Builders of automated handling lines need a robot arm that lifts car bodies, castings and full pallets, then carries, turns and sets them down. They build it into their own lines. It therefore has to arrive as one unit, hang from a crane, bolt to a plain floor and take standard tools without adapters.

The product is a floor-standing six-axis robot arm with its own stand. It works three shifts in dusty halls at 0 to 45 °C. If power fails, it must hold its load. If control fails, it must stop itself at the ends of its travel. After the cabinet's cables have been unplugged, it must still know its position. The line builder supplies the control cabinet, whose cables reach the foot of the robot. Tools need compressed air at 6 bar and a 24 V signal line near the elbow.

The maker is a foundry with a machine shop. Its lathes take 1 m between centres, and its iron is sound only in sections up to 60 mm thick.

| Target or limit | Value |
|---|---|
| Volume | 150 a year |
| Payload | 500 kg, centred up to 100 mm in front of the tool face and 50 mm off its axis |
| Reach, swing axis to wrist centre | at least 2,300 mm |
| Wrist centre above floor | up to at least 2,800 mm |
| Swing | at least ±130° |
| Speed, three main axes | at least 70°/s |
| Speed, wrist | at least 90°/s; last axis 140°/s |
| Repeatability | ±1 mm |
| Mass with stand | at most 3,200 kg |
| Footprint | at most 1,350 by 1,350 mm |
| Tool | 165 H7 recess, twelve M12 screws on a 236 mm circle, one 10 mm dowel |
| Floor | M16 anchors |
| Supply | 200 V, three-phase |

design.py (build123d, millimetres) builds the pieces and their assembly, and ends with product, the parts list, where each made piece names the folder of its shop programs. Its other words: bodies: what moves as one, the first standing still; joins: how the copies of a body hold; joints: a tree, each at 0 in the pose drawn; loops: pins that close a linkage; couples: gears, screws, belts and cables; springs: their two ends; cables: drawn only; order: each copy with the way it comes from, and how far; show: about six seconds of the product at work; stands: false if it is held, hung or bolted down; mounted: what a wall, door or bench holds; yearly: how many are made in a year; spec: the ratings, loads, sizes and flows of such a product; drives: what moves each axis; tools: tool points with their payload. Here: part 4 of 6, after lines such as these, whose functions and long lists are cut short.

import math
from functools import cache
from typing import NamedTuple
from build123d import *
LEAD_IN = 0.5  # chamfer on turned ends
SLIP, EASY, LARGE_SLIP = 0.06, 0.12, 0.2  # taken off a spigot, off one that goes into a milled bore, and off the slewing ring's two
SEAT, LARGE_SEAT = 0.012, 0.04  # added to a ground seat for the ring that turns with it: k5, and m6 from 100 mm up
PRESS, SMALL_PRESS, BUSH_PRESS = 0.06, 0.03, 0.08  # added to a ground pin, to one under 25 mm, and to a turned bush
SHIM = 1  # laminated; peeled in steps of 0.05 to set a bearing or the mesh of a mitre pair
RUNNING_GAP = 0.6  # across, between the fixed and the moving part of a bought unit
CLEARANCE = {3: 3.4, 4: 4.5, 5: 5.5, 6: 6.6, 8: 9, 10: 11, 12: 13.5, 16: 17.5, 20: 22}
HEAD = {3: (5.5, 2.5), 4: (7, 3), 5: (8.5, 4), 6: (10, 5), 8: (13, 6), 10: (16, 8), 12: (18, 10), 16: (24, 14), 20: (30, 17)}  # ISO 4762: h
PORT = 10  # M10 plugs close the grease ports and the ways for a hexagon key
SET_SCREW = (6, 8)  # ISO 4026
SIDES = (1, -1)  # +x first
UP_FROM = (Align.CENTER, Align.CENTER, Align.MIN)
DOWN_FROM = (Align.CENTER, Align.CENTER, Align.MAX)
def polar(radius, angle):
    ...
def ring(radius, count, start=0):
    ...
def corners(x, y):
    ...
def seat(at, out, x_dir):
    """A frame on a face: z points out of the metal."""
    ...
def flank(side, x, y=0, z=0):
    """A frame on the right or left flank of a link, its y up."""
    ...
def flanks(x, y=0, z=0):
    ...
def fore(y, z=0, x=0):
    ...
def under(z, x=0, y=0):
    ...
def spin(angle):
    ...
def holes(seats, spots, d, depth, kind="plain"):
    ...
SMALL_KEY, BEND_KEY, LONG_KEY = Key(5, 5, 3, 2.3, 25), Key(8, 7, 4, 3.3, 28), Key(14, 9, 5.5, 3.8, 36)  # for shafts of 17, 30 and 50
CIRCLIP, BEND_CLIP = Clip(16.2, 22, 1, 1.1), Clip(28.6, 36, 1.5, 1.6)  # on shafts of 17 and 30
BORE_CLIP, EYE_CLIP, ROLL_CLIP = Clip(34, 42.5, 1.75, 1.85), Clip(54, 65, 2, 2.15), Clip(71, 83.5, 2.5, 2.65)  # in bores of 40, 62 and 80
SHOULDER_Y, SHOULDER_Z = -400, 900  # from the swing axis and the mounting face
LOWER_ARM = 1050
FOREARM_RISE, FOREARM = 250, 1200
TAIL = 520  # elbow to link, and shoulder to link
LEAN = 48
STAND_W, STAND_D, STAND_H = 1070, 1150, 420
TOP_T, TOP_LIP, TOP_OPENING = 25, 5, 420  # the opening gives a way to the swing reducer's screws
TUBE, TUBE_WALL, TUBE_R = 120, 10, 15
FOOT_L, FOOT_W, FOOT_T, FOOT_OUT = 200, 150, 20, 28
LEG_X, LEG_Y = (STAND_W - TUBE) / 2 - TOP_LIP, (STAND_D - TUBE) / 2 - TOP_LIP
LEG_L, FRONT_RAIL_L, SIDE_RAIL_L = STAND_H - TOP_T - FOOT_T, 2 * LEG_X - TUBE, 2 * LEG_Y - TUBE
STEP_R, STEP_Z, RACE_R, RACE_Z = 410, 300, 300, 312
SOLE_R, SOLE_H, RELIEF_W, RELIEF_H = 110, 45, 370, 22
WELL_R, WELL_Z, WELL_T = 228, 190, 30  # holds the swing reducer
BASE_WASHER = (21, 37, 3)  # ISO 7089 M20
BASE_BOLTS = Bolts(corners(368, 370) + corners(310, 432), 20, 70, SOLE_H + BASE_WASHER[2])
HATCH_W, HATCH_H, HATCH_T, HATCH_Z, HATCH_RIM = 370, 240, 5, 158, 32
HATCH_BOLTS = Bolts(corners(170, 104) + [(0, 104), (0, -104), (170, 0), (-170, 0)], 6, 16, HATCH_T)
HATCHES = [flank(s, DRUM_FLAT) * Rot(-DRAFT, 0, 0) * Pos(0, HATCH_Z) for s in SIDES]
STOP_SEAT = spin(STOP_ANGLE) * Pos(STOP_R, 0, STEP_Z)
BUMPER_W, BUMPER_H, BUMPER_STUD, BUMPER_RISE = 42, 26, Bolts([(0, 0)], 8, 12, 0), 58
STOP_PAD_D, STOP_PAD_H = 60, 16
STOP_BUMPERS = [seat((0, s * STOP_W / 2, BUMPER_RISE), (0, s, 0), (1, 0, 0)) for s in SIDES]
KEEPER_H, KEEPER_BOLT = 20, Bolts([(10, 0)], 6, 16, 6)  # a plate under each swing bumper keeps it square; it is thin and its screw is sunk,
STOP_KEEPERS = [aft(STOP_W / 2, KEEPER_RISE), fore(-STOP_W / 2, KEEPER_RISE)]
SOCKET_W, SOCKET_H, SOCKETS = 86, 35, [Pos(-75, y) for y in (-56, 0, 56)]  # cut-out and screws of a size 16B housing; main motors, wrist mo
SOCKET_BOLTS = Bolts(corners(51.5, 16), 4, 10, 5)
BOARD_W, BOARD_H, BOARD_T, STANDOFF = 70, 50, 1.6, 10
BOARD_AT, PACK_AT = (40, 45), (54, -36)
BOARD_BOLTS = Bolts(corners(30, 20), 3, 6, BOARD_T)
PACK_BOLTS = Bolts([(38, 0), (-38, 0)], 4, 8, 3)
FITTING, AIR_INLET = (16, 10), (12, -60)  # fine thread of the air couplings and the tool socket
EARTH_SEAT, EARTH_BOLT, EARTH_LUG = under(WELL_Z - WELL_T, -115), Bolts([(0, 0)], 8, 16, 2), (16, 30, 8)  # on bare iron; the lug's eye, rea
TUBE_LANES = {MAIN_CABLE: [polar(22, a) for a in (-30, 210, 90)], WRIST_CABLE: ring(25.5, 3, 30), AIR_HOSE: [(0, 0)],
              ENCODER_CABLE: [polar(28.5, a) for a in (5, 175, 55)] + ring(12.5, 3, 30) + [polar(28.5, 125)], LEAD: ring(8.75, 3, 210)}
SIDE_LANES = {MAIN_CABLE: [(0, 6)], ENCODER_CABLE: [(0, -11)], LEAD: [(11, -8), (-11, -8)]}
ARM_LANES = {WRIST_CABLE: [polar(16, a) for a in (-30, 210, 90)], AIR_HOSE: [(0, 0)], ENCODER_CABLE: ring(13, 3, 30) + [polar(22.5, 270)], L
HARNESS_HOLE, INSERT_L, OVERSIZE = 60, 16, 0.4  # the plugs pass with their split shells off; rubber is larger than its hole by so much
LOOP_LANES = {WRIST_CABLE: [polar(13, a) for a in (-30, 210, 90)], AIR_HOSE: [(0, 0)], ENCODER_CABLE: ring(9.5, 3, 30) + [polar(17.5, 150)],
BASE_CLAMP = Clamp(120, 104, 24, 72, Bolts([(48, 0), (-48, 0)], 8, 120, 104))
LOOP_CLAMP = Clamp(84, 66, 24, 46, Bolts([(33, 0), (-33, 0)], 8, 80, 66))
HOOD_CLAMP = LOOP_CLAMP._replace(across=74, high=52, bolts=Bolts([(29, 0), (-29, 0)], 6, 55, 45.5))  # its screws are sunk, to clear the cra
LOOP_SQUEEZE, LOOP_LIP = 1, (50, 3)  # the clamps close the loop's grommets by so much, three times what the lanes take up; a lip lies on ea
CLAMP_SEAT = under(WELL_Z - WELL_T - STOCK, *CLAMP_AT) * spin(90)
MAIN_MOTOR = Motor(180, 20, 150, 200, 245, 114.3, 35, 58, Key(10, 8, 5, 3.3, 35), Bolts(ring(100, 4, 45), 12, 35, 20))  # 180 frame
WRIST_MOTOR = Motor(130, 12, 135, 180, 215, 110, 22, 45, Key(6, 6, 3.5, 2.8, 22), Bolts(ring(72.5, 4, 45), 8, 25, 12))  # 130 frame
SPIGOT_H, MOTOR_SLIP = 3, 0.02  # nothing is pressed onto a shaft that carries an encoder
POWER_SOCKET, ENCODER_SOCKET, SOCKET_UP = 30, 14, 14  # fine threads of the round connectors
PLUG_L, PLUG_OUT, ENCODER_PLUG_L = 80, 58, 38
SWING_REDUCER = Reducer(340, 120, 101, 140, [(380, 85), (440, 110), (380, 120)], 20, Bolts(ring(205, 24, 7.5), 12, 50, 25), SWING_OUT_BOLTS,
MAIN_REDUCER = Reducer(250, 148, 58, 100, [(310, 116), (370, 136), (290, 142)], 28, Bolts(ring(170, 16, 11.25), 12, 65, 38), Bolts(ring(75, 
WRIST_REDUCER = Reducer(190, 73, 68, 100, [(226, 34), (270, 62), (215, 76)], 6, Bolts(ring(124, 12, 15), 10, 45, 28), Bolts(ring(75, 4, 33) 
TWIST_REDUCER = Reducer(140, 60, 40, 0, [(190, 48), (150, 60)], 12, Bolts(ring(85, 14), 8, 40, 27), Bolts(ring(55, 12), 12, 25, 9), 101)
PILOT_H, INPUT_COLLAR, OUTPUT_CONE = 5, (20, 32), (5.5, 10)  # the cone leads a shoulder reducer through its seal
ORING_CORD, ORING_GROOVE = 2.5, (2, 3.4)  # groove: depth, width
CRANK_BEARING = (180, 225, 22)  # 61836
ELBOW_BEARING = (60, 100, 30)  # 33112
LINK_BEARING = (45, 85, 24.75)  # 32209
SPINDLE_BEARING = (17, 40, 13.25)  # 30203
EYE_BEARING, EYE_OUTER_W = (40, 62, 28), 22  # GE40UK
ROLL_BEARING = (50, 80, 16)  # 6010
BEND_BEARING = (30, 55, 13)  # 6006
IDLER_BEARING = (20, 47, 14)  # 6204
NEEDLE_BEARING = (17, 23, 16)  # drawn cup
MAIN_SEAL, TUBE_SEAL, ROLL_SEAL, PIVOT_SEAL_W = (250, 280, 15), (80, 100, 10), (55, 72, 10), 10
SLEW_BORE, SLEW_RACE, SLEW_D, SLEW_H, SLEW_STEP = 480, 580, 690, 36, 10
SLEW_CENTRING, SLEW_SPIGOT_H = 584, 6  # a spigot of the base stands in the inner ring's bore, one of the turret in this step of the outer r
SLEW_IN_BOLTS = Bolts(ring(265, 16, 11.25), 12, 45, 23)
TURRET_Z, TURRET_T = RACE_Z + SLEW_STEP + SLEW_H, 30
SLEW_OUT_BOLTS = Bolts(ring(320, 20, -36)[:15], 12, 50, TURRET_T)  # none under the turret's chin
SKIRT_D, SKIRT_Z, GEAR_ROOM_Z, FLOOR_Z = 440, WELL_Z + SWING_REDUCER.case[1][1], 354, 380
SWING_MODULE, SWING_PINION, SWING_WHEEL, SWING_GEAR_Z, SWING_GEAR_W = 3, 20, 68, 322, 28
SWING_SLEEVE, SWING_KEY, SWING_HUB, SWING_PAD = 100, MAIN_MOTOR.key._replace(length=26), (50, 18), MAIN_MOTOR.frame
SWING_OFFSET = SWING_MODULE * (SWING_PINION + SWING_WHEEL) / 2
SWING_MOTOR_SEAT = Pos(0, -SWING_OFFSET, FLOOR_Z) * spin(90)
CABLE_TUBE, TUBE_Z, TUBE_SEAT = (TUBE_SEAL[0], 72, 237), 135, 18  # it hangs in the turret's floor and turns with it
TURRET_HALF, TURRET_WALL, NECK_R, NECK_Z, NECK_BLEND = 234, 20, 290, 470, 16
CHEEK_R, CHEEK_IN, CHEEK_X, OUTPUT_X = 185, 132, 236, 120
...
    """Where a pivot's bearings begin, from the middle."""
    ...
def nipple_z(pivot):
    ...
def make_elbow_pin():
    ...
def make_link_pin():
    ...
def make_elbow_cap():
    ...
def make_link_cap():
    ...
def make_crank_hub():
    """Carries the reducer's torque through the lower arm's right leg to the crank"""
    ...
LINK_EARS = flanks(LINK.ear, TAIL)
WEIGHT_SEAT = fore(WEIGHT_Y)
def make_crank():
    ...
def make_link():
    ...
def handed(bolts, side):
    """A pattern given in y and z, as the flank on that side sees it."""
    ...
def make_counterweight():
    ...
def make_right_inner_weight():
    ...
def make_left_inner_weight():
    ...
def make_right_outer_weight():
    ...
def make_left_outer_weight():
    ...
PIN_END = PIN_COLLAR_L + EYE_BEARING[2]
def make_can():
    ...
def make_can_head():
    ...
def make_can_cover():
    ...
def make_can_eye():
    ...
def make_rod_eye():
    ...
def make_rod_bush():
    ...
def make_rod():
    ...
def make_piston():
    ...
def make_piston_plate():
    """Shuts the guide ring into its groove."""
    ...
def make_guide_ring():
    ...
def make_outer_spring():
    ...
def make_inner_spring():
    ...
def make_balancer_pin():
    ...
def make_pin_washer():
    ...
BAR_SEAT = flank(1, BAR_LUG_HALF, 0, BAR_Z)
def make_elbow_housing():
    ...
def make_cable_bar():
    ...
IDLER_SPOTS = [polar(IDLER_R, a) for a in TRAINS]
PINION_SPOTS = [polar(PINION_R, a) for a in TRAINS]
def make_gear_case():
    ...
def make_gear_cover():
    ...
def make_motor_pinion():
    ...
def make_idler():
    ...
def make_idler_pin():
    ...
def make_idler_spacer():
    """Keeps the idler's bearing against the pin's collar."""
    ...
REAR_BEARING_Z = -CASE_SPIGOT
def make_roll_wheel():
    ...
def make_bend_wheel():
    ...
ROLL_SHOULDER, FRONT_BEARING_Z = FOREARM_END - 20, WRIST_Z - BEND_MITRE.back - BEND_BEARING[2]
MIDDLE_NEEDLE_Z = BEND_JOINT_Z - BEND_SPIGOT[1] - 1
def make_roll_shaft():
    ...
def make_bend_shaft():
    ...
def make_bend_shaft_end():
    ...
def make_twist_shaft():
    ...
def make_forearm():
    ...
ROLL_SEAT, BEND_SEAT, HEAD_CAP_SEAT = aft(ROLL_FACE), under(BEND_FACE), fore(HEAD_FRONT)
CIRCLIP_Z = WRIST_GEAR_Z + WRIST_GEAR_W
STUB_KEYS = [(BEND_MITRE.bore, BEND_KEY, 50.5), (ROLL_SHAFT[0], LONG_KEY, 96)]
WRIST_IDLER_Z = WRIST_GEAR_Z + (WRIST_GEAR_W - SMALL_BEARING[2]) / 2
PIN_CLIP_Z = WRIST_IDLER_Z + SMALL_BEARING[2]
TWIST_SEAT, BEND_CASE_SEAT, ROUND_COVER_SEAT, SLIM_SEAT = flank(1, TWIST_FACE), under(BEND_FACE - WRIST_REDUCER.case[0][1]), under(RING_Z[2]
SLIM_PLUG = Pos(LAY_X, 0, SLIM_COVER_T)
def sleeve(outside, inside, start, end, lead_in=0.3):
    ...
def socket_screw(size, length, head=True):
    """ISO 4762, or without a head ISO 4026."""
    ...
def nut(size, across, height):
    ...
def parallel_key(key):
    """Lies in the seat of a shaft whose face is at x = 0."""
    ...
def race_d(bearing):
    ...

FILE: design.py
def raceway(bearing, gap=0):
    """Where the two rings meet: a cone in tapered roller bearings, a crown in spherical ones, a ridge for the row of balls in the others."""
    r, width = (race_d(bearing) + gap) / 2, bearing[2]
    if bearing in (ELBOW_BEARING, LINK_BEARING, SPINDLE_BEARING):
        return [(r + width / 4, 0), (r, width)]
    if bearing == EYE_BEARING:
        return [(r, 0), (r + 2, width / 3), (r + 2, 2 * width / 3), (r, width)]
    return [(r, 0), (r, width / 2 - 1), (r + 2, width / 2), (r, width / 2 + 1), (r, width)]


def ring_seat(d, start, end, way):
    """A ring's bore or outside, with its chamfers."""
    return [(d / 2 + way * LEAD_IN, end), (d / 2, end - LEAD_IN), (d / 2, start + LEAD_IN), (d / 2 + way * LEAD_IN, start)]


@cache
def inner_ring(bearing):
    return turned(raceway(bearing) + ring_seat(bearing[0], 0, bearing[2], 1))


@cache
def outer_ring(bearing):
    inset = (bearing[2] - EYE_OUTER_W) / 2 * (bearing == EYE_BEARING)
    (first_r, _), *middle, (last_r, _) = raceway(bearing, RUNNING_GAP)
    race = [(first_r + inset / 4, inset), *middle, (last_r + inset / 4, bearing[2] - inset)]
    return turned(race + ring_seat(bearing[1], inset, bearing[2] - inset, -1))


def shim_sizes(bearing):
    """Outside, inside and thickness of the shim behind an outer ring."""
    return bearing[1] - 0.5, bearing[1] - 12, SHIM


CRANK_SHIM = (CRANK_BEARING[0] + 12, CRANK_BEARING[0] + 0.5, OUTPUT_X - CRANK_BEARING_X - CRANK_BEARING[2])  # the reducer's face clamps the inner ring through it


def shim(sizes):
    return sleeve(*sizes[:2], 0, sizes[2], 0)


@cache
def circlip(clip):
    with BuildPart() as part:
        with BuildSketch():
            Circle(clip.outside / 2)
            Circle(clip.inside / 2, mode=Mode.SUBTRACT)
            Rectangle(clip.outside, clip.outside / 8, align=(Align.MIN, Align.CENTER), mode=Mode.SUBTRACT)
        extrude(amount=clip.thickness)
    return part.part


def needle_bearing():
    shaft, outside, width = NEEDLE_BEARING
    return sleeve(outside + SMALL_PRESS, shaft + SEAT + SMALL_PRESS, -width, 0)


def pivot_seal(pivot):
    return pivot.track, pivot.bearing[1], PIVOT_SEAL_W


@cache
def lip_seal(sizes):
    shaft, outside, width = sizes
    rim = (outside + OVERSIZE / 2) / 2
    return turned([(rim, 0), (rim, width), (outside / 2 - 3, width), (outside / 2 - 3, 3), (shaft / 2 + 4, 3), (shaft / 2 + 2, width - 3), (shaft / 2, width - 4), (shaft / 2 + 1.5, 0)])


SLEW_THREADS = SLEW_OUT_BOLTS.tapped(Pos(0, 0, SLEW_STEP + SLEW_H))


def slewing_inner():
    spots, top = SLEW_IN_BOLTS.spots, [Pos(0, 0, SLEW_H)]
    return turned(stepped(0, [(SLEW_RACE, SLEW_H)], [(SLEW_BORE, SLEW_H)], 1), SLEW_IN_BOLTS.clear(), holes(top, spots, 20, SLEW_H - SLEW_IN_BOLTS.grip))


def slewing_outer():
    top = SLEW_STEP + SLEW_H
    return turned(stepped(SLEW_STEP, [(SLEW_D, top)], [(SLEW_RACE + RUNNING_GAP, top - SLEW_SPIGOT_H), (SLEW_CENTRING, top)], 1), SLEW_THREADS)


def oring_z(reducer):
    return (reducer.case[-1][1] + reducer.case[-2][1]) / 2


def oring(reducer):
    with BuildPart() as part:
        Torus((reducer.case[-1][0] - ORING_CORD) / 2, ORING_CORD / 2)
    return part.part


def reducer_case(reducer):
    """The pin ring, with its bolt flange and a spigot that carries an O-ring."""
    (_, flange_end), (spigot, end), bolts = *reducer.case[-2:], reducer.case_bolts
    flange_from = ([reducer.case_from] + [z for _, z in reducer.case])[-3]
    (deep, wide), middle = ORING_GROOVE, oring_z(reducer)
    outside = [(d - SLIP, z) for d, z in reducer.case[:-1] + [(spigot, middle - wide / 2), (spigot - 2 * deep, middle + wide / 2), (spigot, end)]]
    with BuildPart() as part:
        add(turned(stepped(reducer.case_from, outside, [(reducer.carrier + RUNNING_GAP, end)])))
        if end > reducer.length:  # a back plate that holds the input's seal
            add(sleeve(reducer.carrier + 2, reducer.bore, reducer.length + RUNNING_GAP, reducer.length + 3, 0))
            drill(holes([Pos(0, 0, end)], reducer.out_bolts.spots, HEAD[reducer.out_bolts.size][0] + 3, end - reducer.length))
        drill(holes([Pos(0, 0, flange_end)], bolts.spots, CLEARANCE[bolts.size], flange_end - flange_from))
        if flange_end - flange_from > bolts.grip:
            drill(holes([under(flange_from)], bolts.spots, HEAD[bolts.size][0] + 2, flange_end - flange_from - bolts.grip))
    return part.part


def output_threads(reducer):
    return reducer.out_bolts.tapped(under(0))


def reducer_output(unit, tapped=False):
    """The carrier with its lobed discs; screws go into it, or pass through it."""
    bolts = unit.out_bolts
    outside = [(unit.pilot - SLIP, 0), (unit.carrier, unit.length)] if unit.pilot else [(unit.carrier - SLIP, unit.length)]
    sunk = holes([Pos(0, 0, unit.length)], bolts.spots, HEAD[bolts.size][0] + 2, unit.length - bolts.grip)
    inside = [(unit.bore, INPUT_COLLAR[0] - 0.3), (unit.bore + 9, INPUT_COLLAR[1] + 0.3), (unit.bore, unit.length)]
    cones = {(unit.carrier, 0): OUTPUT_CONE} if unit == MAIN_REDUCER else ()
    grease_way = [holes([Pos(0, 0, unit.length)], [SWING_INLET_SPOT], GREASE_WAY, unit.length)] * (unit == SWING_REDUCER)  # open to the discs
    return turned(stepped(-PILOT_H if unit.pilot else 0, outside, inside, 0.3, cones), *([output_threads(unit)] if tapped else [bolts.clear(), sunk]), *grease_way)


def input_steps(reducer, end):
    """The input shaft as far as end, with the collar by which its bearings hold it in the carrier."""
    return [(reducer.bore - RUNNING_GAP, INPUT_COLLAR[0]), (reducer.bore + 8, INPUT_COLLAR[1]), (reducer.bore - RUNNING_GAP, end)]


def feather(d, key, start):
    """The key that a bought shaft comes with."""
    with Locations((0, 0, start)):
        Box(d / 2 + key.height - key.sunk, key.width, key.length, align=(Align.MIN, Align.CENTER, Align.MIN))


def swing_input():
    seat_z = SWING_GEAR_Z - WELL_Z
    top = seat_z + SWING_GEAR_W
    with BuildPart() as part:
        add(turned(stepped(INPUT_FROM, [*input_steps(SWING_REDUCER, SWING_REDUCER.length + 4), (SWING_SLEEVE + 8, seat_z), (SWING_SLEEVE + LARGE_SEAT, top)])))
        feather(SWING_SLEEVE, SWING_KEY, seat_z)
        bore([Pos(0, 0, top)], CABLE_TUBE[0] + 4, top)
    return part.part


@cache
def main_input():
    shaft_end = CARRIER_X + CARRIER_H - MAIN_MOTOR.reach - OUTPUT_X
    top = shaft_end + MAIN_MOTOR.reach - 8
    with BuildPart() as part:
        add(turned(stepped(INPUT_FROM, input_steps(MAIN_REDUCER, top), [(0, shaft_end), (MAIN_MOTOR.shaft, top)])))
        keyway(MAIN_MOTOR.shaft, shaft_end, top, MAIN_MOTOR.key)
    return part.part


@cache
def wrist_input():
    with BuildPart() as part:
        end = WRIST_REDUCER.case[-1][1]
        add(turned(stepped(WRIST_INPUT_FROM, input_steps(WRIST_REDUCER, end), [(ROLL_SHAFT[0], end)], lead_in=1)))
        keyway(ROLL_SHAFT[0], WRIST_INPUT_FROM, end, LONG_KEY)
    return part.part


def twist_input():
    apex = TWIST_X - LAY_X
    shoulder, end = apex - TWIST_MITRE.back - SHIM, apex - SPINDLE_SPAN[0]
    with BuildPart() as part:
        add(turned(stepped(INPUT_FROM, [*input_steps(TWIST_REDUCER, shoulder), (TWIST_MITRE.bore + SEAT, end)])))
        keyseat(TWIST_MITRE.bore, SMALL_KEY, apex - SPINDLE_KEYS[0])
    return part.part


def power_socket(motor):
    return fore(-motor.frame / 2, motor.stack - 28)


def encoder_socket(motor):
    return fore(-0.23 * motor.frame, motor.end - 16)


def stator(motor):
    """Flange and finned stack, with the power and brake socket."""
    half, notch = motor.frame / 2, 0.33 * motor.frame
    with BuildPart() as part:
        with BuildSketch():
            RectangleRounded(motor.frame, motor.frame, 8)
        extrude(amount=motor.flange)
        Cylinder((motor.spigot - SLIP) / 2, SPIGOT_H, align=DOWN_FROM)
        with BuildSketch(Plane.XY.offset(motor.flange)):
            RectangleRounded(motor.frame - 2, 2 * notch, 4)
            RectangleRounded(2 * notch, motor.frame - 2, 4)
            with Locations(*[spin(a) * Pos(half, k * notch / 3.4) for a in (0, 90, 180) for k in range(-2, 3)]):
                Rectangle(14, notch / 8, mode=Mode.SUBTRACT)
        extrude(amount=motor.stack - motor.flange)
        with Locations(power_socket(motor)):
            Box(44, 44, 3, align=DOWN_FROM)
            Cylinder(POWER_SOCKET / 2, SOCKET_UP, align=UP_FROM)
        bore([Pos(0, 0, motor.stack)], 0.6 * motor.frame + RUNNING_GAP, motor.stack - motor.flange)
        bore([Pos(0, 0, motor.flange)], motor.shaft + 5 + RUNNING_GAP, motor.flange + SPIGOT_H)
        drill(motor.bolts.clear())
    return part.part


def rotor(motor):
    steps = [(motor.shaft - MOTOR_SLIP, -SPIGOT_H - 2), (motor.shaft + 5, motor.flange + 1), (0.6 * motor.frame, motor.stack - 1), (motor.shaft, motor.brake), (10, motor.end - 12)]
    with BuildPart() as part:
        add(turned(stepped(-motor.reach, steps)))
        feather(motor.shaft, motor.key, 3 - motor.reach)
    return part.part


def brake(motor):
    """The ribbed housing of the spring brake, and its end plate with four screws."""
    half, plate_z = motor.frame / 2, motor.brake - 12
    with BuildPart() as part:
        with Locations((0, 0, motor.stack)):
            Cone(half - 6, half - 12, plate_z - motor.stack, align=UP_FROM)
            with PolarLocations(half - 12, 12, 15):
                Box(14, 5, plate_z - motor.stack, align=UP_FROM)
        with BuildSketch(Plane.XY.offset(plate_z)):
            Rectangle(motor.frame - 6, motor.frame - 6)
            Circle(half - 1, mode=Mode.INTERSECT)
        extrude(amount=motor.brake - plate_z)
        with Locations(*[(*spot, motor.brake) for spot in ring(half - 10, 4, 45)]):
            Cylinder(5, 5, align=UP_FROM)
        bore([Pos(0, 0, motor.brake)], motor.shaft + RUNNING_GAP, motor.brake - motor.stack)
    return part.part


def encoder(motor):
    with BuildPart() as part:
        with BuildSketch(Plane.XY.offset(motor.brake)):
            RectangleRounded(0.46 * motor.frame, 0.46 * motor.frame, 0.14 * motor.frame)
        extrude(amount=motor.end - motor.brake)
        fillet(part.faces().sort_by(Axis.Z)[-1].edges(), 4)
        with Locations(encoder_socket(motor)):
            Cylinder(ENCODER_SOCKET / 2, SOCKET_UP, align=UP_FROM)
        bore([under(motor.brake)], motor.shaft + 2, 1)
        bore([under(motor.brake)], 10 + RUNNING_GAP, motor.end - motor.brake - 10)
    return part.part


@cache
def power_plug():
    """A keyed round elbow plug, whose cable leaves along x."""
    with BuildPart() as part:
        add(turned(stepped(0, [(42, 22), (36, 34), (32, PLUG_OUT)], [(POWER_SOCKET, SOCKET_UP + 2), (0, PLUG_OUT)], 1)))
        with Locations((0, 0, PLUG_OUT)):
            Sphere(19, rotation=(90, 0, 45))
        add(spun(stepped(0, [(31, 36), (37, 52), (30, PLUG_L - 10), (34, PLUG_L)], lead_in=1), flank(1, 0, 0, PLUG_OUT)))
    return part.part


@cache
def encoder_plug():
    return turned(stepped(0, [(22, 18), (17, ENCODER_PLUG_L - 8), (12, ENCODER_PLUG_L)], [(ENCODER_SOCKET, SOCKET_UP + 1), (0, ENCODER_PLUG_L)]))


@cache
def mitre_gear(mitre):
    """Straight bevel teeth about z, the apex at the origin and one tooth on +x."""
    module, pitch = mitre.module, mitre.module * mitre.teeth / 2
    cone, virtual = pitch * math.sqrt(2), mitre.teeth * math.sqrt(2)
    tip, heel = [(pitch + h / math.sqrt(2), pitch - h / math.sqrt(2)) for h in (module, -1.6 * module)]
    toe = [tuple(v * (1 - mitre.face / cone) for v in p) for p in (heel, tip)]
    nose = mitre.bore / 2 + 2  # bears on a bearing's inner ring only
    blank = [(mitre.bore / 2, toe[0][1]), *toe, tip, heel, (mitre.hub / 2, heel[1]), (mitre.hub / 2, mitre.back - 1), (nose, mitre.back - 1), (nose, mitre.back), (mitre.bore / 2, mitre.back)]
    side = [polar(r, 90 - 180 / virtual + tooth_half(module, virtual, r)) for r in (cone - 1.25 * module, cone, cone + 1.1 * module)]
    with BuildPart() as gap:
        for size in (0.6, 1.1):
            with BuildSketch(Plane((0, 0, size * 2 * pitch), x_dir=(0, -1, 0), z_dir=(-1, 0, -1))):
                with BuildLine():
                    arcs = [ThreePointArc([(s * size * u, -size * v) for u, v in side]) for s in SIDES]
                    Line(arcs[0] @ 0, arcs[1] @ 0)
                    Line(arcs[0] @ 1, arcs[1] @ 1)
                make_face()
        loft(ruled=True)
    with BuildPart() as part:
        add(turned(blank))
        with PolarLocations(0, mitre.teeth, 180 / mitre.teeth):
            add(gap.part, mode=Mode.SUBTRACT)
        keyway(mitre.bore, 0, mitre.back, mitre.key)
    return part.part

def coupling():
    """Two clamp hubs and a spacer, with a pack of spring discs in each gap"""
    (outside, bore_d), (start, end) = COUPLING, COUPLING_SPAN
    rear, front, middle, packs = start + COUPLING_HUB, end - COUPLING_HUB, (start + end) / 2, outside - 10
    steps = [(outside, rear), (packs, middle - COUPLING_SPACER / 2), (outside, middle + COUPLING_SPACER / 2), (packs, front), (outside, end)]
    with BuildPart() as part:
        add(turned(stepped(start, steps, [(WRIST_MOTOR.shaft, rear), (bore_d, front), (TWIST_SHAFT, end)])))
        keyway(WRIST_MOTOR.shaft, start, rear, WRIST_MOTOR.key)
        keyway(TWIST_SHAFT, front, end, SMALL_KEY)
    return part.part


@cache
def bumper():
    with BuildPart() as part:
        Box(BUMPER_W, BUMPER_W, BUMPER_H, align=UP_FROM)
        fillet(part.edges().filter_by(Axis.Z) + part.faces().sort_by(Axis.Z)[-1].edges(), 4)
        Cylinder(BUMPER_STUD.size / 2, BUMPER_STUD.length, align=DOWN_FROM)
    return part.part


@cache
def stop_pad():
    return turned(stepped(-BUMPER_STUD.length, [(BUMPER_STUD.size, 0), (STOP_PAD_D, STOP_PAD_H)], lead_in=1))


@cache
def panel_fitting():
    """An air coupling or a round socket, screwed in from outside; its hose or cable leaves along -z."""
    with BuildPart() as part:
        add(turned(stepped(-FITTING[1], [(FITTING[0], 0), (18, 26)], [(0, 14), (10, 26)])))
        with BuildSketch():
            RegularPolygon(11, 6, major_radius=False)
        extrude(amount=6)
    return part.part


def harness_clamp(clamp):
    """Two halves round a grommet"""
    with BuildPart() as part:
        Box(clamp.across, clamp.along, clamp.high, align=UP_FROM)
        bore([fore(-clamp.along / 2, clamp.high / 2)], clamp.bore, clamp.along)
        drill(clamp.bolts.clear())
        if clamp.high > clamp.bolts.grip:
            drill(holes([Pos(0, 0, clamp.high)], clamp.bolts.spots, HEAD[clamp.bolts.size][0] + 1, clamp.high - clamp.bolts.grip))
    return part.part


@cache
def grease_nipple():
    """DIN 71412 A M6"""
    with BuildPart() as part:
        add(turned([(0, -5), (3, -5), (3, 3), (2.2, 5), (2.2, 6.5), (3.2, 8), (2.2, 10), (0, 10)]))
        with BuildSketch():
            RegularPolygon(3.5, 6, major_radius=False)
        extrude(amount=3)
    return part.part


@cache
def eye_bolt():
    """DIN 580 M24"""
    with BuildPart() as part:
        add(turned([(0, -36), (12, -36), (12, 0), (25, 0), (25, 6), (16, 18), (0, 18)]))
        with Locations((0, 0, 47)):
            Torus(35, 10, rotation=(90, 0, 90))
    return part.part


@cache
def overrun_switch():
    with BuildPart() as part:
        Box(2 * SWITCH_NOSE[0], 26, SWITCH_BOLTS.grip, align=UP_FROM)
        fillet(part.edges().filter_by(Axis.Z), 3)
        with Locations(flank(1, SWITCH_NOSE[0], 0, SWITCH_AXIS)):
            Cylinder(SWITCH_FACE / 2, SWITCH_NOSE[1] - SWITCH_NOSE[0], align=UP_FROM)
        with BuildSketch() as slots:
            with Locations(*SWITCH_BOLTS.spots):
                SlotCenterToCenter(2 * SWITCH_SETTING, CLEARANCE[SWITCH_BOLTS.size], rotation=90)
        extrude(slots.sketch, SWITCH_BOLTS.grip, mode=Mode.SUBTRACT)
    return part.part


def lane_holes(lanes, top, depth):
    return [holes([Pos(0, 0, top)], spots, d + 0.2, depth) for d, spots in lanes.items()]


def grommet():
    return turned(stepped(-TURRET_WALL - 3, [(GROMMET + 8, -TURRET_WALL), (GROMMET + OVERSIZE, 0), (GROMMET + 10, 5)], lead_in=1), *lane_holes(SIDE_LANES, 5, TURRET_WALL + 8))


def cable_insert(hole, lanes):
    return turned(stepped(0, [(hole + OVERSIZE, INSERT_L)], lead_in=1), *lane_holes(lanes, INSERT_L, INSERT_L))


def loop_grommet():
    half, (across, thick) = LOOP_CLAMP.along / 2, LOOP_LIP
    steps = [(across, -half), (LOOP_CLAMP.bore + LOOP_SQUEEZE, half), (across, half + thick)]
    return turned(stepped(-half - thick, steps), *lane_holes(LOOP_LANES, half + thick, 2 * (half + thick)))


def earth_lug():
    """Its cable leaves along -x."""
    across, reach, barrel = EARTH_LUG
    with BuildPart() as part:
        with BuildSketch():
            Circle(across / 2)
            Rectangle(reach, barrel, align=(Align.MAX, Align.CENTER))
        extrude(amount=EARTH_BOLT.grip)
        with Locations(flank(-1, reach, 0, barrel / 2 + 0.5)):
            Cylinder(barrel / 2 - 0.2, 14, align=DOWN_FROM)
        drill(EARTH_BOLT.clear())
    return part.part


def dowel(d, length):
    return turned(stepped(0, [(d, length)], lead_in=d / 10))


def diamond_pin(d, length):
    """A round shank, and a head whose four flanks leave two lands, on y."""
    shank, head = length / 2 - DIAMOND_SUNK, d - DIAMOND_PLAY
    land = (DIAMOND_LAND / 2, math.sqrt(head ** 2 - DIAMOND_LAND ** 2) / 2)
    waist = land[0] + land[1] * math.tan(math.radians(DIAMOND_FLANK))
    with BuildPart() as part:
        add(dowel(d + SMALL_PRESS, length))
        machine(faced("head", [Pos(0, 0, shank)], 2 * d, length, head))
        with BuildSketch(Plane.XY.offset(shank)):
            Polygon((waist, 0), (land[0], -land[1]), (d, -d), (d, d), land, align=None)
            mirror(about=Plane.YZ)
        extrude(amount=length, mode=Mode.SUBTRACT)
    return part.part


@cache
def base_socket():
    with BuildPart() as part:
        with BuildSketch():
            RectangleRounded(SOCKET_W + 32, SOCKET_H + 8, 4)
        extrude(amount=SOCKET_BOLTS.grip)
        with BuildSketch(Plane.XY.offset(-14)):
            RectangleRounded(SOCKET_W - 1, SOCKET_H - 1, 3)
        extrude(amount=40)
        with BuildSketch(Plane.XY.offset(26)):
            RectangleRounded(SOCKET_W - 8, SOCKET_H - 8, 2)
        extrude(amount=-14, mode=Mode.SUBTRACT)
        drill(SOCKET_BOLTS.clear())
    return part.part


def battery_pack():
    with BuildPart() as part:
        Box(88, 24, PACK_BOLTS.grip, align=UP_FROM)
        Box(62, 54, 22, align=UP_FROM)
        drill(PACK_BOLTS.clear())
    return part.part


# ================================================================ where everything sits
FLIP = Rot(180, 0, 0)


def along(frames, z):
    return [frame * Pos(0, 0, z) for frame in frames]


def within(frame, seats):
    return [frame * place for place in seats]


STAND = Pos(0, 0, STAND_H)
SHOULDER = STAND * Pos(0, SHOULDER_Y, SHOULDER_Z)
ARM = SHOULDER * Rot(-LEAN, 0, 0)
LINK_FOOT = SHOULDER * Pos(0, TAIL, 0) * Rot(-LEAN, 0, 0)
UPPER = Pos((ARM * Pos(0, 0, LOWER_ARM)).position)
FORE = UPPER * NOSE
WRIST = UPPER * Pos(0, -FOREARM, FOREARM_RISE)

LEGS = [Pos(x, y, FOOT_T) * spin(180 * (x > 0)) for x, y in corners(LEG_X, LEG_Y)]
FEET = [Pos(x, y) * spin(180 * (x < 0)) * Pos(FOOT_OUT, 0) for x, y in corners(LEG_X, LEG_Y)]
RAIL_Z = STAND_H - TOP_T - TUBE / 2
FRONT_RAILS = [seat((-FRONT_RAIL_L / 2, s * LEG_Y, RAIL_Z), (1, 0, 0), (0, 0, -1)) for s in SIDES]
SIDE_RAILS = [seat((s * LEG_X, -SIDE_RAIL_L / 2, RAIL_Z), (0, 1, 0), (0, 0, -1)) for s in SIDES]
BASE_WASHERS = [STAND * Pos(*spot, SOLE_H) for spot in BASE_BOLTS.spots]

BASE_COVER_AT, CONNECTOR_PLATE_AT = within(STAND, HATCHES)
SOCKET_SEATS = along(within(CONNECTOR_PLATE_AT, SOCKETS), HATCH_T)
PACK_SEAT = CONNECTOR_PLATE_AT * Pos(*PACK_AT) * FLIP
STANDOFF_SEAT = CONNECTOR_PLATE_AT * Pos(*BOARD_AT, HATCH_T) * FLIP
STANDOFFS = [STANDOFF_SEAT * Pos(*spot) for spot in BOARD_BOLTS.spots]
BOARD_SEAT = STANDOFF_SEAT * Pos(0, 0, STANDOFF)
BUMPERS = within(STAND, [*within(STOP_SEAT, STOP_BUMPERS), *DOG_BUMPERS, *ARM_BUMPERS]) + [LINK_FOOT * LINK_BUMPER]
KEEPERS = within(STAND, [*within(STOP_SEAT, STOP_KEEPERS), *DOG_KEEPERS])
PADS = within(STAND, STOP_PADS)
BRACKET_FACES = within(STAND, BRACKET_SEATS)
BRACKETS = [face * spin(turn) * BRACKET_FACE.inverse() for face, turn in zip(BRACKET_FACES, (0, 180))]
BRACKET_PINS = [face * Pos(*spot, -BRACKET_DOWEL[1] / 2) for face in BRACKET_FACES for spot in BRACKET_DOWELS]
FITTINGS = [CONNECTOR_PLATE_AT * Pos(*AIR_INLET, HATCH_T), *within(UPPER, TOOL_SUPPLY)]
GROMMETS = within(STAND, flanks(TURRET_HALF, *GROMMET_AT))
ARM_INSERTS = within(UPPER, HOUSING_CABLE_HOLES)
CABLE_TUBE_AT, CAM_AT, EARTH_AT = STAND * Pos(0, 0, TUBE_Z), STAND * Pos(0, 0, WELL_Z - WELL_T - SWITCH_AXIS - CAM_T / 2), STAND * EARTH_SEAT
TUBE_INSERTS = [CABLE_TUBE_AT * Pos(0, 0, CABLE_TUBE[2] - INSERT_L), STAND * CLAMP_SEAT * fore(INSERT_L / 2, BASE_CLAMP.high / 2)]
LOOP_INSERTS = [STAND * LOOP_CLAMP_SEAT * seat((0, 0, LOOP_CLAMP.high / 2), (0, 1, 0), (1, 0, 0)), ARM * HOOD_CLAMP_SEAT * seat((0, 0, HOOD_CLAMP.high / 2), (0, -1, 0), (0, 0, 1))]
SWITCHES = [*within(STAND, SWITCH_SEATS), UPPER * LINKAGE_SWITCH_SEAT, STAND * SWING_SWITCH_SEAT]
VANES = within(ARM, [VANE_SEAT, *LINKAGE_VANES])

SLEW_AT, SWING_AT = STAND * Pos(0, 0, RACE_Z), STAND * Pos(0, 0, WELL_Z)
TUBE_SEAL_AT = STAND * Pos(0, 0, WELL_Z - WELL_T + TUBE_SEAL[2])
MAIN_AT = within(SHOULDER, flanks(OUTPUT_X))  # the right one turns the crank, the left one the lower arm
MAIN_SEALS = along(MAIN_AT, CHEEK_IN - OUTPUT_X)
CARRIERS = within(SHOULDER, flanks(CARRIER_X))
CARRIER_PLUGS = [carrier * place for carrier in CARRIERS for place in CARRIER_PORTS.places]
CRANK_HUB_AT, CRANK_BEARING_AT = SHOULDER * flank(1, CRANK_HALF), SHOULDER * flank(1, CRANK_BEARING_X)
INNER_WEIGHTS = within(SHOULDER, flanks(WEIGHT_HALF))
OUTER_WEIGHTS = along(INNER_WEIGHTS, PLATE_T)
WEIGHT_PINS = [SHOULDER * WEIGHT_SEAT * Pos(*spot, -WEIGHT_DOWEL[1] / 2) for spot in WEIGHT_DOWELS]

ELBOW_CAPS = within(ARM, ELBOW_EARS)
LINK_CAPS = within(SHOULDER, LINK_EARS) + within(UPPER, LINK_EARS)
LINK_PINS = [frame * flank(1, 0, TAIL) for frame in (SHOULDER, UPPER)]
ELBOW_BEARINGS = along(ELBOW_CAPS, bearing_x(ELBOW) - ELBOW.ear)
LINK_BEARINGS = along(LINK_CAPS, bearing_x(LINK) - LINK.ear)
ELBOW_SEALS, LINK_SEALS = ([place * Pos(0, 0, -1) * FLIP for place in places] for places in (ELBOW_BEARINGS, LINK_BEARINGS))  # lips outward, so that old grease leaves under them
NIPPLES = along(ELBOW_CAPS, nipple_z(ELBOW)) + along(LINK_CAPS, nipple_z(LINK)) + within(WRIST, [SLIM_SEAT * SLIM_PLUG, SLIM_NIPPLE, TWIST_NIPPLE]) + [FORE * DRUM_PORTS[0]]

BALANCER_TILT = Rot(-math.degrees(math.atan2(*BALANCER_REACH)), 0, 0)
CANS = [Pos((ARM * Pos(s * BALANCER_X, 0, BALANCER_Z)).position) * BALANCER_TILT for s in SIDES]
CAN_EYES = [can * flank(s, 0) for can, s in zip(CANS, SIDES)]
ROD_EYES = [can * flank(s, 0, 0, -BALANCER_L) for can, s in zip(CANS, SIDES)]
CAN_COVERS = [can * under(CAN_END) for can in CANS]
BALANCER_PINS = within(ARM, BALANCER_BOSSES) + within(STAND, EARS)
EYE_BEARINGS = along(BALANCER_PINS, PIN_COLLAR_L)
ROD_SCREWS = [eye_at * ROD_LOCK.places[0] * Pos(0, 0, SET_SCREW[1] - (ROD_EYE_T - ROD_THREAD) / 2) for eye_at in ROD_EYES]
CAM_SCREW = CAM_AT * CAM_THREAD.places[0] * Pos(0, 0, SET_SCREW[1] - CAM_R + (CABLE_TUBE[0] + PRESS) / 2)

ROLL_AT, BEND_AT, TWIST_AT = WRIST * ROLL_SEAT, WRIST * BEND_SEAT, WRIST * flank(1, TWIST_X) * FLIP
FLANGE_AT = WRIST * flank(1, TWIST_X)
MAIN_MOTORS = along(CARRIERS, CARRIER_H) + [STAND * SWING_MOTOR_SEAT]  # upper arm, lower arm, swing
WRIST_MOTORS = within(FORE, SIDE_MOTOR_SEATS) + [UPPER * TWIST_MOTOR_SEAT]  # roll, bend, twist
MOTORS = [(MAIN_MOTOR, place) for place in MAIN_MOTORS] + [(WRIST_MOTOR, place) for place in WRIST_MOTORS]
PLUG_TURNS = (-90, -90, 0, 90, 90, 90)  # the way that each elbow plug points
POWER_PLUGS = [place * power_socket(motor) * spin(turn) for (motor, place), turn in zip(MOTORS, PLUG_TURNS)]
ENCODER_PLUGS = [place * encoder_socket(motor) for motor, place in MOTORS]

# Every gear stands so that its teeth mesh; each key lies under a tooth.
SWING_PINION_AT = STAND * Pos(0, -SWING_OFFSET, SWING_GEAR_Z) * spin(meshed(0, SWING_WHEEL, -90, SWING_PINION))
ROLL_SHAFT_AT, BEND_SHAFT_AT, TWIST_SHAFT_AT = FORE, FORE * spin(-90), FORE * spin(90)
IDLER_PHASES = [meshed(phase, WHEEL_TEETH, way, IDLER_TEETH) for phase, way in zip((0, -90), TRAINS)]
IDLERS = [FORE * Pos(*spot, z) * spin(phase) for spot, z, phase in zip(IDLER_SPOTS, (ROLL_GEAR_Z + GEAR_W, BEND_GEAR_Z), IDLER_PHASES)]
IDLERS[0] *= FLIP
IDLER_BEARINGS = along(IDLERS, (GEAR_W - IDLER_BEARING[2]) / 2)
IDLER_PINS = along(IDLERS, -BEND_GEAR_Z)
PINIONS = [FORE * Pos(*spot, BEND_GEAR_Z) * spin(meshed(phase, IDLER_TEETH, way, PINION_TEETH)) for spot, phase, way in zip(PINION_SPOTS, IDLER_PHASES, TRAINS)]
PINION_BODIES = [pinion * Pos(0, 0, PINION_W) * Rot(180, 0, 0) for pinion in PINIONS]  # hub toward the motor
SET_SCREWS = [gear_at * tapped_at.places[0] * Pos(0, 0, SET_SCREW[1] - (hub[0] - motor.shaft + MOTOR_SLIP) / 2) for gear_at, tapped_at, hub, motor in (
    *[(place, PINION_THREAD, PINION_HUB, WRIST_MOTOR) for place in PINION_BODIES], (SWING_PINION_AT, SWING_PINION_THREAD, SWING_HUB, MAIN_MOTOR))]
MAIN_ROTORS = MAIN_MOTORS[:2] + [SWING_PINION_AT * Pos(0, 0, FLOOR_Z - SWING_GEAR_Z)]
WRIST_ROTORS = [pinion * Pos(0, 0, -BEND_GEAR_Z) * FLIP for pinion in PINIONS] + [TWIST_SHAFT_AT * Pos(0, 0, HOUSING_FRONT - HOUSING_BACK) * FLIP]
STUB_AT = WRIST * FLIP * spin(-90 + 180 / BEND_MITRE.teeth)
CENTRE_PHASE = -90 + 180 / TWIST_MITRE.teeth
WRIST_IDLER_PHASE = meshed(CENTRE_PHASE, WRIST_TEETH, 0, WRIST_IDLER_TEETH)
LAY_PHASE = meshed(WRIST_IDLER_PHASE, WRIST_IDLER_TEETH, 0, WRIST_TEETH)
SPINDLES = [WRIST * spin(CENTRE_PHASE), WRIST * Pos(LAY_X, 0) * spin(LAY_PHASE)]
WRIST_IDLER_AT = WRIST * Pos(LAY_X / 2, 0, WRIST_GEAR_Z + (WRIST_GEAR_W + WRIST_IDLER_W) / 2) * spin(WRIST_IDLER_PHASE) * FLIP
TWIST_APEX = WRIST * flank(1, LAY_X) * spin(90 + 180 / TWIST_MITRE.teeth - LAY_PHASE)
BEND_MITRES = [BEND_SHAFT_AT * Pos(0, 0, WRIST_Z) * FLIP, STUB_AT]
TWIST_MITRES = [TWIST_SHAFT_AT * Pos(0, 0, WRIST_Z), *SPINDLES, TWIST_APEX]
WRIST_GEARS = [spindle * Pos(0, 0, WRIST_GEAR_Z + WRIST_GEAR_W) * FLIP for spindle in SPINDLES]
WRIST_INPUTS = [ROLL_SHAFT_AT * Pos(0, 0, WRIST_Z - ROLL_FACE) * FLIP, STUB_AT * Pos(0, 0, -BEND_FACE)]
BEND_BEARINGS = [FORE * Pos(0, 0, z) for z in (REAR_BEARING_Z, FRONT_BEARING_Z)]
SPINDLE_BEARINGS = [place for spindle in SPINDLES for place in (spindle * Pos(0, 0, SPINDLE_BEARING_Z), spindle * Pos(0, 0, SPINDLE_SHIM_Z) * FLIP)]
SMALL_BEARINGS = [FORE * Pos(0, 0, WRIST_Z + TWIST_MITRE.back + SHIM), WRIST * Pos(LAY_X / 2, 0, WRIST_IDLER_Z)]
SMALL_SHIMS = along(SPINDLES, SPINDLE_SHIM_Z) + along(TWIST_MITRES[::3], TWIST_MITRE.back)
NEEDLES = along(within(BEND_SHAFT_AT, [under(BEND_SPAN[0]), Pos(0, 0, BEND_SPAN[1]), Pos(0, 0, MIDDLE_NEEDLE_Z)]), -LEAD_IN)


def keys_on(shaft, d, *heights):
    return [shaft * Pos(d / 2, 0, z) for z in heights]


KEYS = {
    "Long key": keys_on(ROLL_SHAFT_AT, ROLL_SHAFT[0], *ROLL_KEYS) + keys_on(STUB_AT, *STUB_KEYS[1][::2]),
    "Bend key": keys_on(BEND_SHAFT_AT, BEND_SHAFT[0], *BEND_KEYS) + keys_on(STUB_AT, *STUB_KEYS[0][::2]),
    "Key": [*keys_on(TWIST_SHAFT_AT, TWIST_SHAFT, *TWIST_KEYS), *[place for spindle in SPINDLES for place in keys_on(spindle, SPINDLE_BEARING[0], *SPINDLE_KEYS)],
            *keys_on(TWIST_APEX, TWIST_MITRE.bore, SPINDLE_KEYS[0])],
}

CIRCLIPS = along(SPINDLES, CIRCLIP_Z) + [WRIST * Pos(LAY_X / 2, 0, PIN_CLIP_Z), TWIST_SHAFT_AT * Pos(0, 0, WRIST_Z + MITRE_CLIP_Z + CIRCLIP.groove - CIRCLIP.thickness)]
TWIST_PLUGS = [WRIST * flank(-1, -PLATE_X[0]) * Pos(*spot) for spot in TWIST_PORTS]
SUNK_PLUGS = [*[carrier * CARRIER_KEY_WAY.places[0] for carrier in CARRIERS], *within(STAND, SWING_OUTLET.places + SWING_INLET.places), *within(FORE, CASE_PORTS.places),
              *within(UPPER, HOUSING_KEY_WAY.places), FORE * DRUM_PORTS[1], *within(WRIST, HEAD_PORTS.places)]
PLUGS = CARRIER_PLUGS + TWIST_PLUGS + along(SUNK_PLUGS, -3) + within(WRIST * ROUND_COVER_SEAT, ROUND_COVER_PORTS.places)
REDUCERS = [(SWING_REDUCER, SWING_AT), *[(MAIN_REDUCER, place) for place in MAIN_AT], (WRIST_REDUCER, ROLL_AT), (WRIST_REDUCER, BEND_AT), (TWIST_REDUCER, TWIST_AT)]
ORINGS = [place * Pos(0, 0, oring_z(reducer)) for reducer, place in REDUCERS]

# Each set of screws: its pattern, and the joint faces that take it
SCREWS = {
    "Base bolt": (BASE_BOLTS, [STAND]),
    "Hatch screw": (HATCH_BOLTS, [BASE_COVER_AT, CONNECTOR_PLATE_AT]),
    "Socket screw": (SOCKET_BOLTS, SOCKET_SEATS),
    "Board screw": (BOARD_BOLTS, [BOARD_SEAT]),
    "Battery screw": (PACK_BOLTS, [PACK_SEAT]),
    "Earth screw": (EARTH_BOLT, [EARTH_AT]),
    "Clamp screw": (BASE_CLAMP.bolts, [STAND * CLAMP_SEAT]),
    "Loop clamp screw": (LOOP_CLAMP.bolts, [STAND * LOOP_CLAMP_SEAT]),
    "Hood clamp screw": (HOOD_CLAMP.bolts, [ARM * HOOD_CLAMP_SEAT]),
    "Keeper screw": (KEEPER_BOLT, KEEPERS),
    "Bracket screw": (BRACKET_BOLTS, BRACKET_FACES),
    "Inner race screw": (SLEW_IN_BOLTS, [SLEW_AT]),
    "Outer race screw": (SLEW_OUT_BOLTS, [STAND * Pos(0, 0, TURRET_Z)]),
    "Swing output screw": (SWING_REDUCER.out_bolts, [SWING_AT * FLIP]),
    "Swing case screw": (SWING_REDUCER.case_bolts, [STAND * under(SKIRT_Z)]),
    "Carrier screw": (MAIN_REDUCER.case_bolts, within(STAND, CHEEKS)),
    "Main motor screw": (MAIN_MOTOR.bolts, MAIN_MOTORS),
    "Switch screw": (SWITCH_BOLTS, SWITCHES),
    "Vane screw": (VANE_BOLT, VANES),
    "Lower arm screw": (MAIN_REDUCER.out_bolts, [ARM * flank(-1, OUTPUT_X)]),
    "Arm cover screw": (ARM_COVER_BOLTS, [ARM * ARM_COVER_SEAT]),
    "Elbow cap screw": (ELBOW.bolts, ELBOW_CAPS),
    "Crank screw": (CRANK_BOLTS, [CRANK_HUB_AT]),
    "Link cap screw": (LINK.bolts, LINK_CAPS),
    "Counterweight screw": (WEIGHT_BOLTS, [SHOULDER * WEIGHT_SEAT]),
    "Right inner weight screw": (handed(INNER_PLATE_BOLTS, 1), INNER_WEIGHTS[:1]),
    "Left inner weight screw": (handed(INNER_PLATE_BOLTS, -1), INNER_WEIGHTS[1:]),
    "Right outer weight screw": (handed(OUTER_PLATE_BOLTS, 1), OUTER_WEIGHTS[:1]),
    "Left outer weight screw": (handed(OUTER_PLATE_BOLTS, -1), OUTER_WEIGHTS[1:]),
    "Can screw": (CAN_BOLTS, CAN_COVERS),
    "Can eye screw": (CAN_EYE_BOLTS, [eye_at * fore(CAN_TOP) for eye_at in CAN_EYES]),
    "Pin flange screw": (PIN_FLANGE_BOLTS, BALANCER_PINS),
    "Pin screw": (PIN_BOLT, along(BALANCER_PINS, PIN_END)),
    "Bar screw": (BAR_BOLT, [UPPER * BAR_SEAT * BAR_END]),
    "Gear cover screw": (CASE_BOLTS, [FORE * Pos(0, 0, CASE_H)]),
    "Forearm screw": (FOREARM_BOLTS, [FORE]),
    "Wrist motor screw": (WRIST_MOTOR.bolts, WRIST_MOTORS),
    "Wrist case screw": (WRIST_REDUCER.case_bolts, [FORE * Pos(0, 0, FOREARM_END), WRIST * BEND_CASE_SEAT]),
    "Wrist output screw": (WRIST_REDUCER.out_bolts, [ROLL_AT, BEND_AT]),
    "Head cap screw": (HEAD_CAP_BOLTS, [WRIST * HEAD_CAP_SEAT]),
    "Round cover screw": (ROUND_COVER_BOLTS, [WRIST * Pos(0, 0, RING_Z[2])]),
    "Slim cover screw": (SLIM_BOLTS, [WRIST * SLIM_SEAT]),
    "Twist case screw": (TWIST_REDUCER.case_bolts, [WRIST * TWIST_SEAT]),
    "Flange screw": (TWIST_REDUCER.out_bolts, [FLANGE_AT]),
}


def heads(name):
    bolts, seats = SCREWS[name]
    return bolts.heads(*seats)


def screw(name):
    return socket_screw(SCREWS[name][0].size, SCREWS[name][0].length)


if __name__ == "__main__":
    assembly = Compound(children=[
        *[place * make_stand_foot() for place in FEET],  # Stand foot
        *[place * make_stand_leg() for place in LEGS],  # Stand leg
        *[place * make_front_rail() for place in FRONT_RAILS],  # Front rail
        *[place * make_side_rail() for place in SIDE_RAILS],  # Side rail
        Pos(0, 0, STAND_H - TOP_T) * make_stand_top(),  # Stand top-1

        STAND * make_base(),  # Base-1
        *[place * sleeve(BASE_WASHER[1], BASE_WASHER[0], 0, BASE_WASHER[2], 0) for place in BASE_WASHERS],  # Base washer
        BASE_COVER_AT * make_base_cover(),  # Base cover-1
        CONNECTOR_PLATE_AT * make_connector_plate(),  # Connector plate-1
        *[place * base_socket() for place in SOCKET_SEATS[:2]],  # Power socket
        SOCKET_SEATS[2] * base_socket(),  # Encoder socket-1
        *[place * panel_fitting() for place in FITTINGS[:2]],  # Air coupling
        FITTINGS[2] * panel_fitting(),  # Tool socket-1
        EARTH_AT * earth_lug(),  # Earth lug-1
        *[place * sleeve(4.2, BOARD_BOLTS.size, 0, STANDOFF, 0) for place in STANDOFFS],  # Standoff
        BOARD_SEAT * make_battery_board(),  # Battery board-1
        PACK_SEAT * battery_pack(),  # Battery pack-1
        STAND * STOP_SEAT * make_stop_block(),  # Stop block-1
        *[place * bumper() for place in BUMPERS],  # Bumper
        *[place * make_bumper_keeper() for place in KEEPERS],  # Bumper keeper
        *[place * stop_pad() for place in PADS],  # Stop pad
        CABLE_TUBE_AT * make_cable_tube(),  # Cable tube-1
        CABLE_TUBE_AT * make_tube_mouth(),  # Tube mouth-1
        CAM_AT * make_swing_cam(),  # Swing cam-1
        STAND * CLAMP_SEAT * harness_clamp(BASE_CLAMP),  # Harness clamp-1
        *[place * cable_insert(CABLE_TUBE[1], TUBE_LANES) for place in TUBE_INSERTS],  # Tube grommet
        STAND * WELL_FACE * make_swing_shim(),  # Swing shim-1
        SLEW_AT * slewing_inner(),  # Slewing ring inner-1
        SLEW_AT * slewing_outer(),  # Slewing ring outer-1
        SWING_AT * reducer_output(SWING_REDUCER, tapped=True),  # Swing reducer output-1
        SWING_AT * reducer_case(SWING_REDUCER),  # Swing reducer case-1
        SWING_AT * swing_input(),  # Swing reducer input-1
        ORINGS[0] * oring(SWING_REDUCER),  # Swing O-ring-1
        STAND * Pos(0, 0, SWING_GEAR_Z) * make_swing_wheel(),  # Swing wheel-1
        SWING_PINION_AT * make_swing_pinion(),  # Swing pinion-1

        STAND * make_turret(),  # Turret-1
        TUBE_SEAL_AT * lip_seal(TUBE_SEAL),  # Tube seal-1
        *[place * make_lifting_bracket() for place in BRACKETS],  # Lifting bracket
        *[place * dowel(*BRACKET_DOWEL) for place in BRACKET_PINS],  # Bracket dowel
        *[place * eye_bolt() for place in within(STAND, EYE_BOLTS)],  # Eye bolt
        *[place * overrun_switch() for place in SWITCHES],  # Overrun switch
        *[place * grommet() for place in GROMMETS],  # Grommet
        STAND * LOOP_CLAMP_SEAT * harness_clamp(LOOP_CLAMP),  # Loop clamp-1
        ARM * HOOD_CLAMP_SEAT * harness_clamp(HOOD_CLAMP),  # Hood clamp-1
        *[place * loop_grommet() for place in LOOP_INSERTS],  # Loop grommet
        *[place * lip_seal(MAIN_SEAL) for place in MAIN_SEALS],  # Main seal
        *[place * reducer_case(MAIN_REDUCER) for place in MAIN_AT],  # Main reducer case
        *[place * reducer_output(MAIN_REDUCER) for place in (MAIN_AT[0], ARM * flank(-1, OUTPUT_X))],  # Main reducer output
        *[place * main_input() for place in MAIN_AT],  # Main reducer input
        *[place * oring(MAIN_REDUCER) for place in ORINGS[1:3]],  # Main O-ring
        *[place * make_motor_carrier() for place in CARRIERS],  # Motor carrier
        *[place * socket_screw(PORT, PORT, head=False) for place in PLUGS],  # Grease plug
        *[place * stator(MAIN_MOTOR) for place in MAIN_MOTORS],  # Main stator
        *[place * rotor(MAIN_MOTOR) for place in MAIN_ROTORS],  # Main rotor
        *[place * brake(MAIN_MOTOR) for place in MAIN_MOTORS],  # Main brake
        *[place * encoder(MAIN_MOTOR) for place in MAIN_MOTORS],  # Main encoder
        *[place * power_plug() for place in POWER_PLUGS],  # Power plug
        *[place * encoder_plug() for place in ENCODER_PLUGS],  # Encoder plug

        ARM * make_lower_arm(),  # Lower arm-1
        ARM * ARM_COVER_SEAT * make_arm_cover(),  # Arm cover-1
        *[place * nut(VANE_BOLT.size, 13, 6.8) for place in VANES],  # Vane nut
        *[place * cable_insert(HARNESS_HOLE, ARM_LANES) for place in ARM_INSERTS],  # Arm grommet
        UPPER * flank(1, 0) * make_elbow_pin(),  # Elbow pin-1
        *[place * lip_seal(pivot_seal(ELBOW)) for place in ELBOW_SEALS],  # Elbow seal
        *[place * inner_ring(ELBOW_BEARING) for place in ELBOW_BEARINGS],  # Elbow bearing inner
        *[place * outer_ring(ELBOW_BEARING) for place in ELBOW_BEARINGS],  # Elbow bearing outer
        *[place * shim(shim_sizes(ELBOW_BEARING)) for place in along(ELBOW_BEARINGS, ELBOW_BEARING[2])],  # Elbow shim
        *[place * make_elbow_cap() for place in ELBOW_CAPS],  # Elbow cap
        *[place * grease_nipple() for place in NIPPLES],  # Grease nipple

        SHOULDER * make_crank(),  # Crank-1
        CRANK_HUB_AT * make_crank_hub(),  # Crank hub-1
        CRANK_BEARING_AT * inner_ring(CRANK_BEARING),  # Crank bearing inner-1
        CRANK_BEARING_AT * outer_ring(CRANK_BEARING),  # Crank bearing outer-1
        CRANK_BEARING_AT * Pos(0, 0, CRANK_BEARING[2]) * shim(CRANK_SHIM),  # Crank shim-1
        SHOULDER * make_counterweight(),  # Counterweight-1
        WEIGHT_PINS[0] * dowel(*WEIGHT_DOWEL),  # Weight dowel-1
        WEIGHT_PINS[1] * diamond_pin(*WEIGHT_DOWEL),  # Diamond pin-1
        INNER_WEIGHTS[0] * make_right_inner_weight(),  # Right inner weight-1
        INNER_WEIGHTS[1] * make_left_inner_weight(),  # Left inner weight-1
        OUTER_WEIGHTS[0] * make_right_outer_weight(),  # Right outer weight-1
        OUTER_WEIGHTS[1] * make_left_outer_weight(),  # Left outer weight-1
        LINK_FOOT * make_link(),  # Link-1
        *[place * make_link_pin() for place in LINK_PINS],  # Link pin
        *[place * lip_seal(pivot_seal(LINK)) for place in LINK_SEALS],  # Link seal
        *[place * inner_ring(LINK_BEARING) for place in LINK_BEARINGS],  # Link bearing inner
        *[place * outer_ring(LINK_BEARING) for place in LINK_BEARINGS],  # Link bearing outer
        *[place * shim(shim_sizes(LINK_BEARING)) for place in along(LINK_BEARINGS, LINK_BEARING[2])],  # Link shim
        *[place * make_link_cap() for place in LINK_CAPS],  # Link cap

        *[place * make_can() for place in CANS],  # Can
        *[place * spin(90) * make_can_head() for place in CANS],  # Can head
        *[place * make_can_eye() for place in CAN_EYES],  # Can eye
        *[place * make_can_cover() for place in CAN_COVERS],  # Can cover
        *[place * make_rod_bush() for place in CAN_COVERS],  # Rod bush
        *[place * make_outer_spring() for place in along(CANS, SPRING_Z)],  # Outer spring
        *[place * make_inner_spring() for place in along(CANS, SPRING_Z)],  # Inner spring
        *[place * make_rod() for place in along(CANS, ROD_NECK - BALANCER_L)],  # Rod
        *[place * make_rod_eye() for place in ROD_EYES],  # Rod eye
        *[place * make_piston() for place in along(CANS, PISTON_Z)],  # Piston
        *[place * make_guide_ring() for place in along(CANS, PISTON_Z + PISTON_T - GUIDE_W)],  # Guide ring
        *[place * make_piston_plate() for place in along(CANS, PISTON_Z + PISTON_T)],  # Piston plate
        *[place * nut(ROD_THREAD, 30, PISTON_NUT_H) for place in along(CANS, PISTON_Z + PISTON_T + PISTON_PLATE_T)],  # Piston nut
        *[place * make_balancer_pin() for place in BALANCER_PINS],  # Balancer pin
        *[place * inner_ring(EYE_BEARING) for place in EYE_BEARINGS],  # Eye bearing inner
        *[place * outer_ring(EYE_BEARING) for place in EYE_BEARINGS],  # Eye bearing outer
        *[place * circlip(EYE_CLIP) for place in along(CAN_EYES + ROD_EYES, EYE_OUTER_W / 2)],  # Eye circlip

        *[place * make_pin_washer() for place in along(BALANCER_PINS, PIN_END)],  # Pin washer

        UPPER * make_elbow_housing(),  # Elbow housing-1
        UPPER * BAR_SEAT * make_cable_bar(),  # Cable bar-1
        FORE * make_gear_case(),  # Gear case-1
        FORE * Pos(0, 0, CASE_H) * make_gear_cover(),  # Gear cover-1
        *[place * stator(WRIST_MOTOR) for place in WRIST_MOTORS],  # Wrist stator
        *[place * rotor(WRIST_MOTOR) for place in WRIST_ROTORS],  # Wrist rotor
        *[place * brake(WRIST_MOTOR) for place in WRIST_MOTORS],  # Wrist brake
        *[place * encoder(WRIST_MOTOR) for place in WRIST_MOTORS],  # Wrist encoder
        *[place * make_motor_pinion() for place in PINION_BODIES],  # Motor pinion
        *[place * socket_screw(*SET_SCREW, head=False) for place in SET_SCREWS + ROD_SCREWS + [CAM_SCREW]],  # Set screw
        *[place * make_idler() for place in IDLERS],  # Idler
        *[place * make_idler_pin() for place in IDLER_PINS],  # Idler pin
        *[place * make_idler_spacer() for place in IDLER_PINS],  # Idler spacer
        *[place * inner_ring(IDLER_BEARING) for place in IDLER_BEARINGS],  # Idler bearing inner
        *[place * outer_ring(IDLER_BEARING) for place in IDLER_BEARINGS],  # Idler bearing outer
        ROLL_SHAFT_AT * Pos(0, 0, ROLL_GEAR_Z) * make_roll_wheel(),  # Roll wheel-1
        BEND_SHAFT_AT * Pos(0, 0, BEND_GEAR_Z + GEAR_W) * FLIP * make_bend_wheel(),  # Bend wheel-1
        ROLL_SHAFT_AT * make_roll_shaft(),  # Roll shaft-1
        BEND_SHAFT_AT * make_bend_shaft(),  # Bend shaft-1
        BEND_SHAFT_AT * make_bend_shaft_end(),  # Bend shaft end-1
        BEND_SHAFT_AT * Pos(0, 0, REAR_BEARING_Z - BEND_CLIP.thickness) * circlip(BEND_CLIP),  # Bend circlip-1
        *[place * needle_bearing() for place in NEEDLES],  # Needle bearing
        TWIST_SHAFT_AT * make_twist_shaft(),  # Twist shaft-1
        TWIST_SHAFT_AT * coupling(),  # Coupling-1
        *[place * parallel_key(SMALL_KEY) for place in KEYS["Key"]],  # Key
        *[place * parallel_key(BEND_KEY) for place in KEYS["Bend key"]],  # Bend key
        *[place * parallel_key(LONG_KEY) for place in KEYS["Long key"]],  # Long key
        FORE * Pos(0, 0, ROLL_BEARING_Z) * inner_ring(ROLL_BEARING),  # Roll bearing inner-1
        FORE * Pos(0, 0, ROLL_BEARING_Z) * outer_ring(ROLL_BEARING),  # Roll bearing outer-1
        FORE * Pos(0, 0, ROLL_BEARING_Z - ROLL_CLIP.thickness) * circlip(ROLL_CLIP),  # Roll circlip-1
        FORE * Pos(0, 0, FOREARM_END - (sum(BULKHEAD) + ROLL_SEAL[2]) / 2) * lip_seal(ROLL_SEAL),  # Roll seal-1
        *[place * inner_ring(BEND_BEARING) for place in BEND_BEARINGS],  # Bend bearing inner
        *[place * outer_ring(BEND_BEARING) for place in BEND_BEARINGS],  # Bend bearing outer
        FORE * make_forearm(),  # Forearm-1
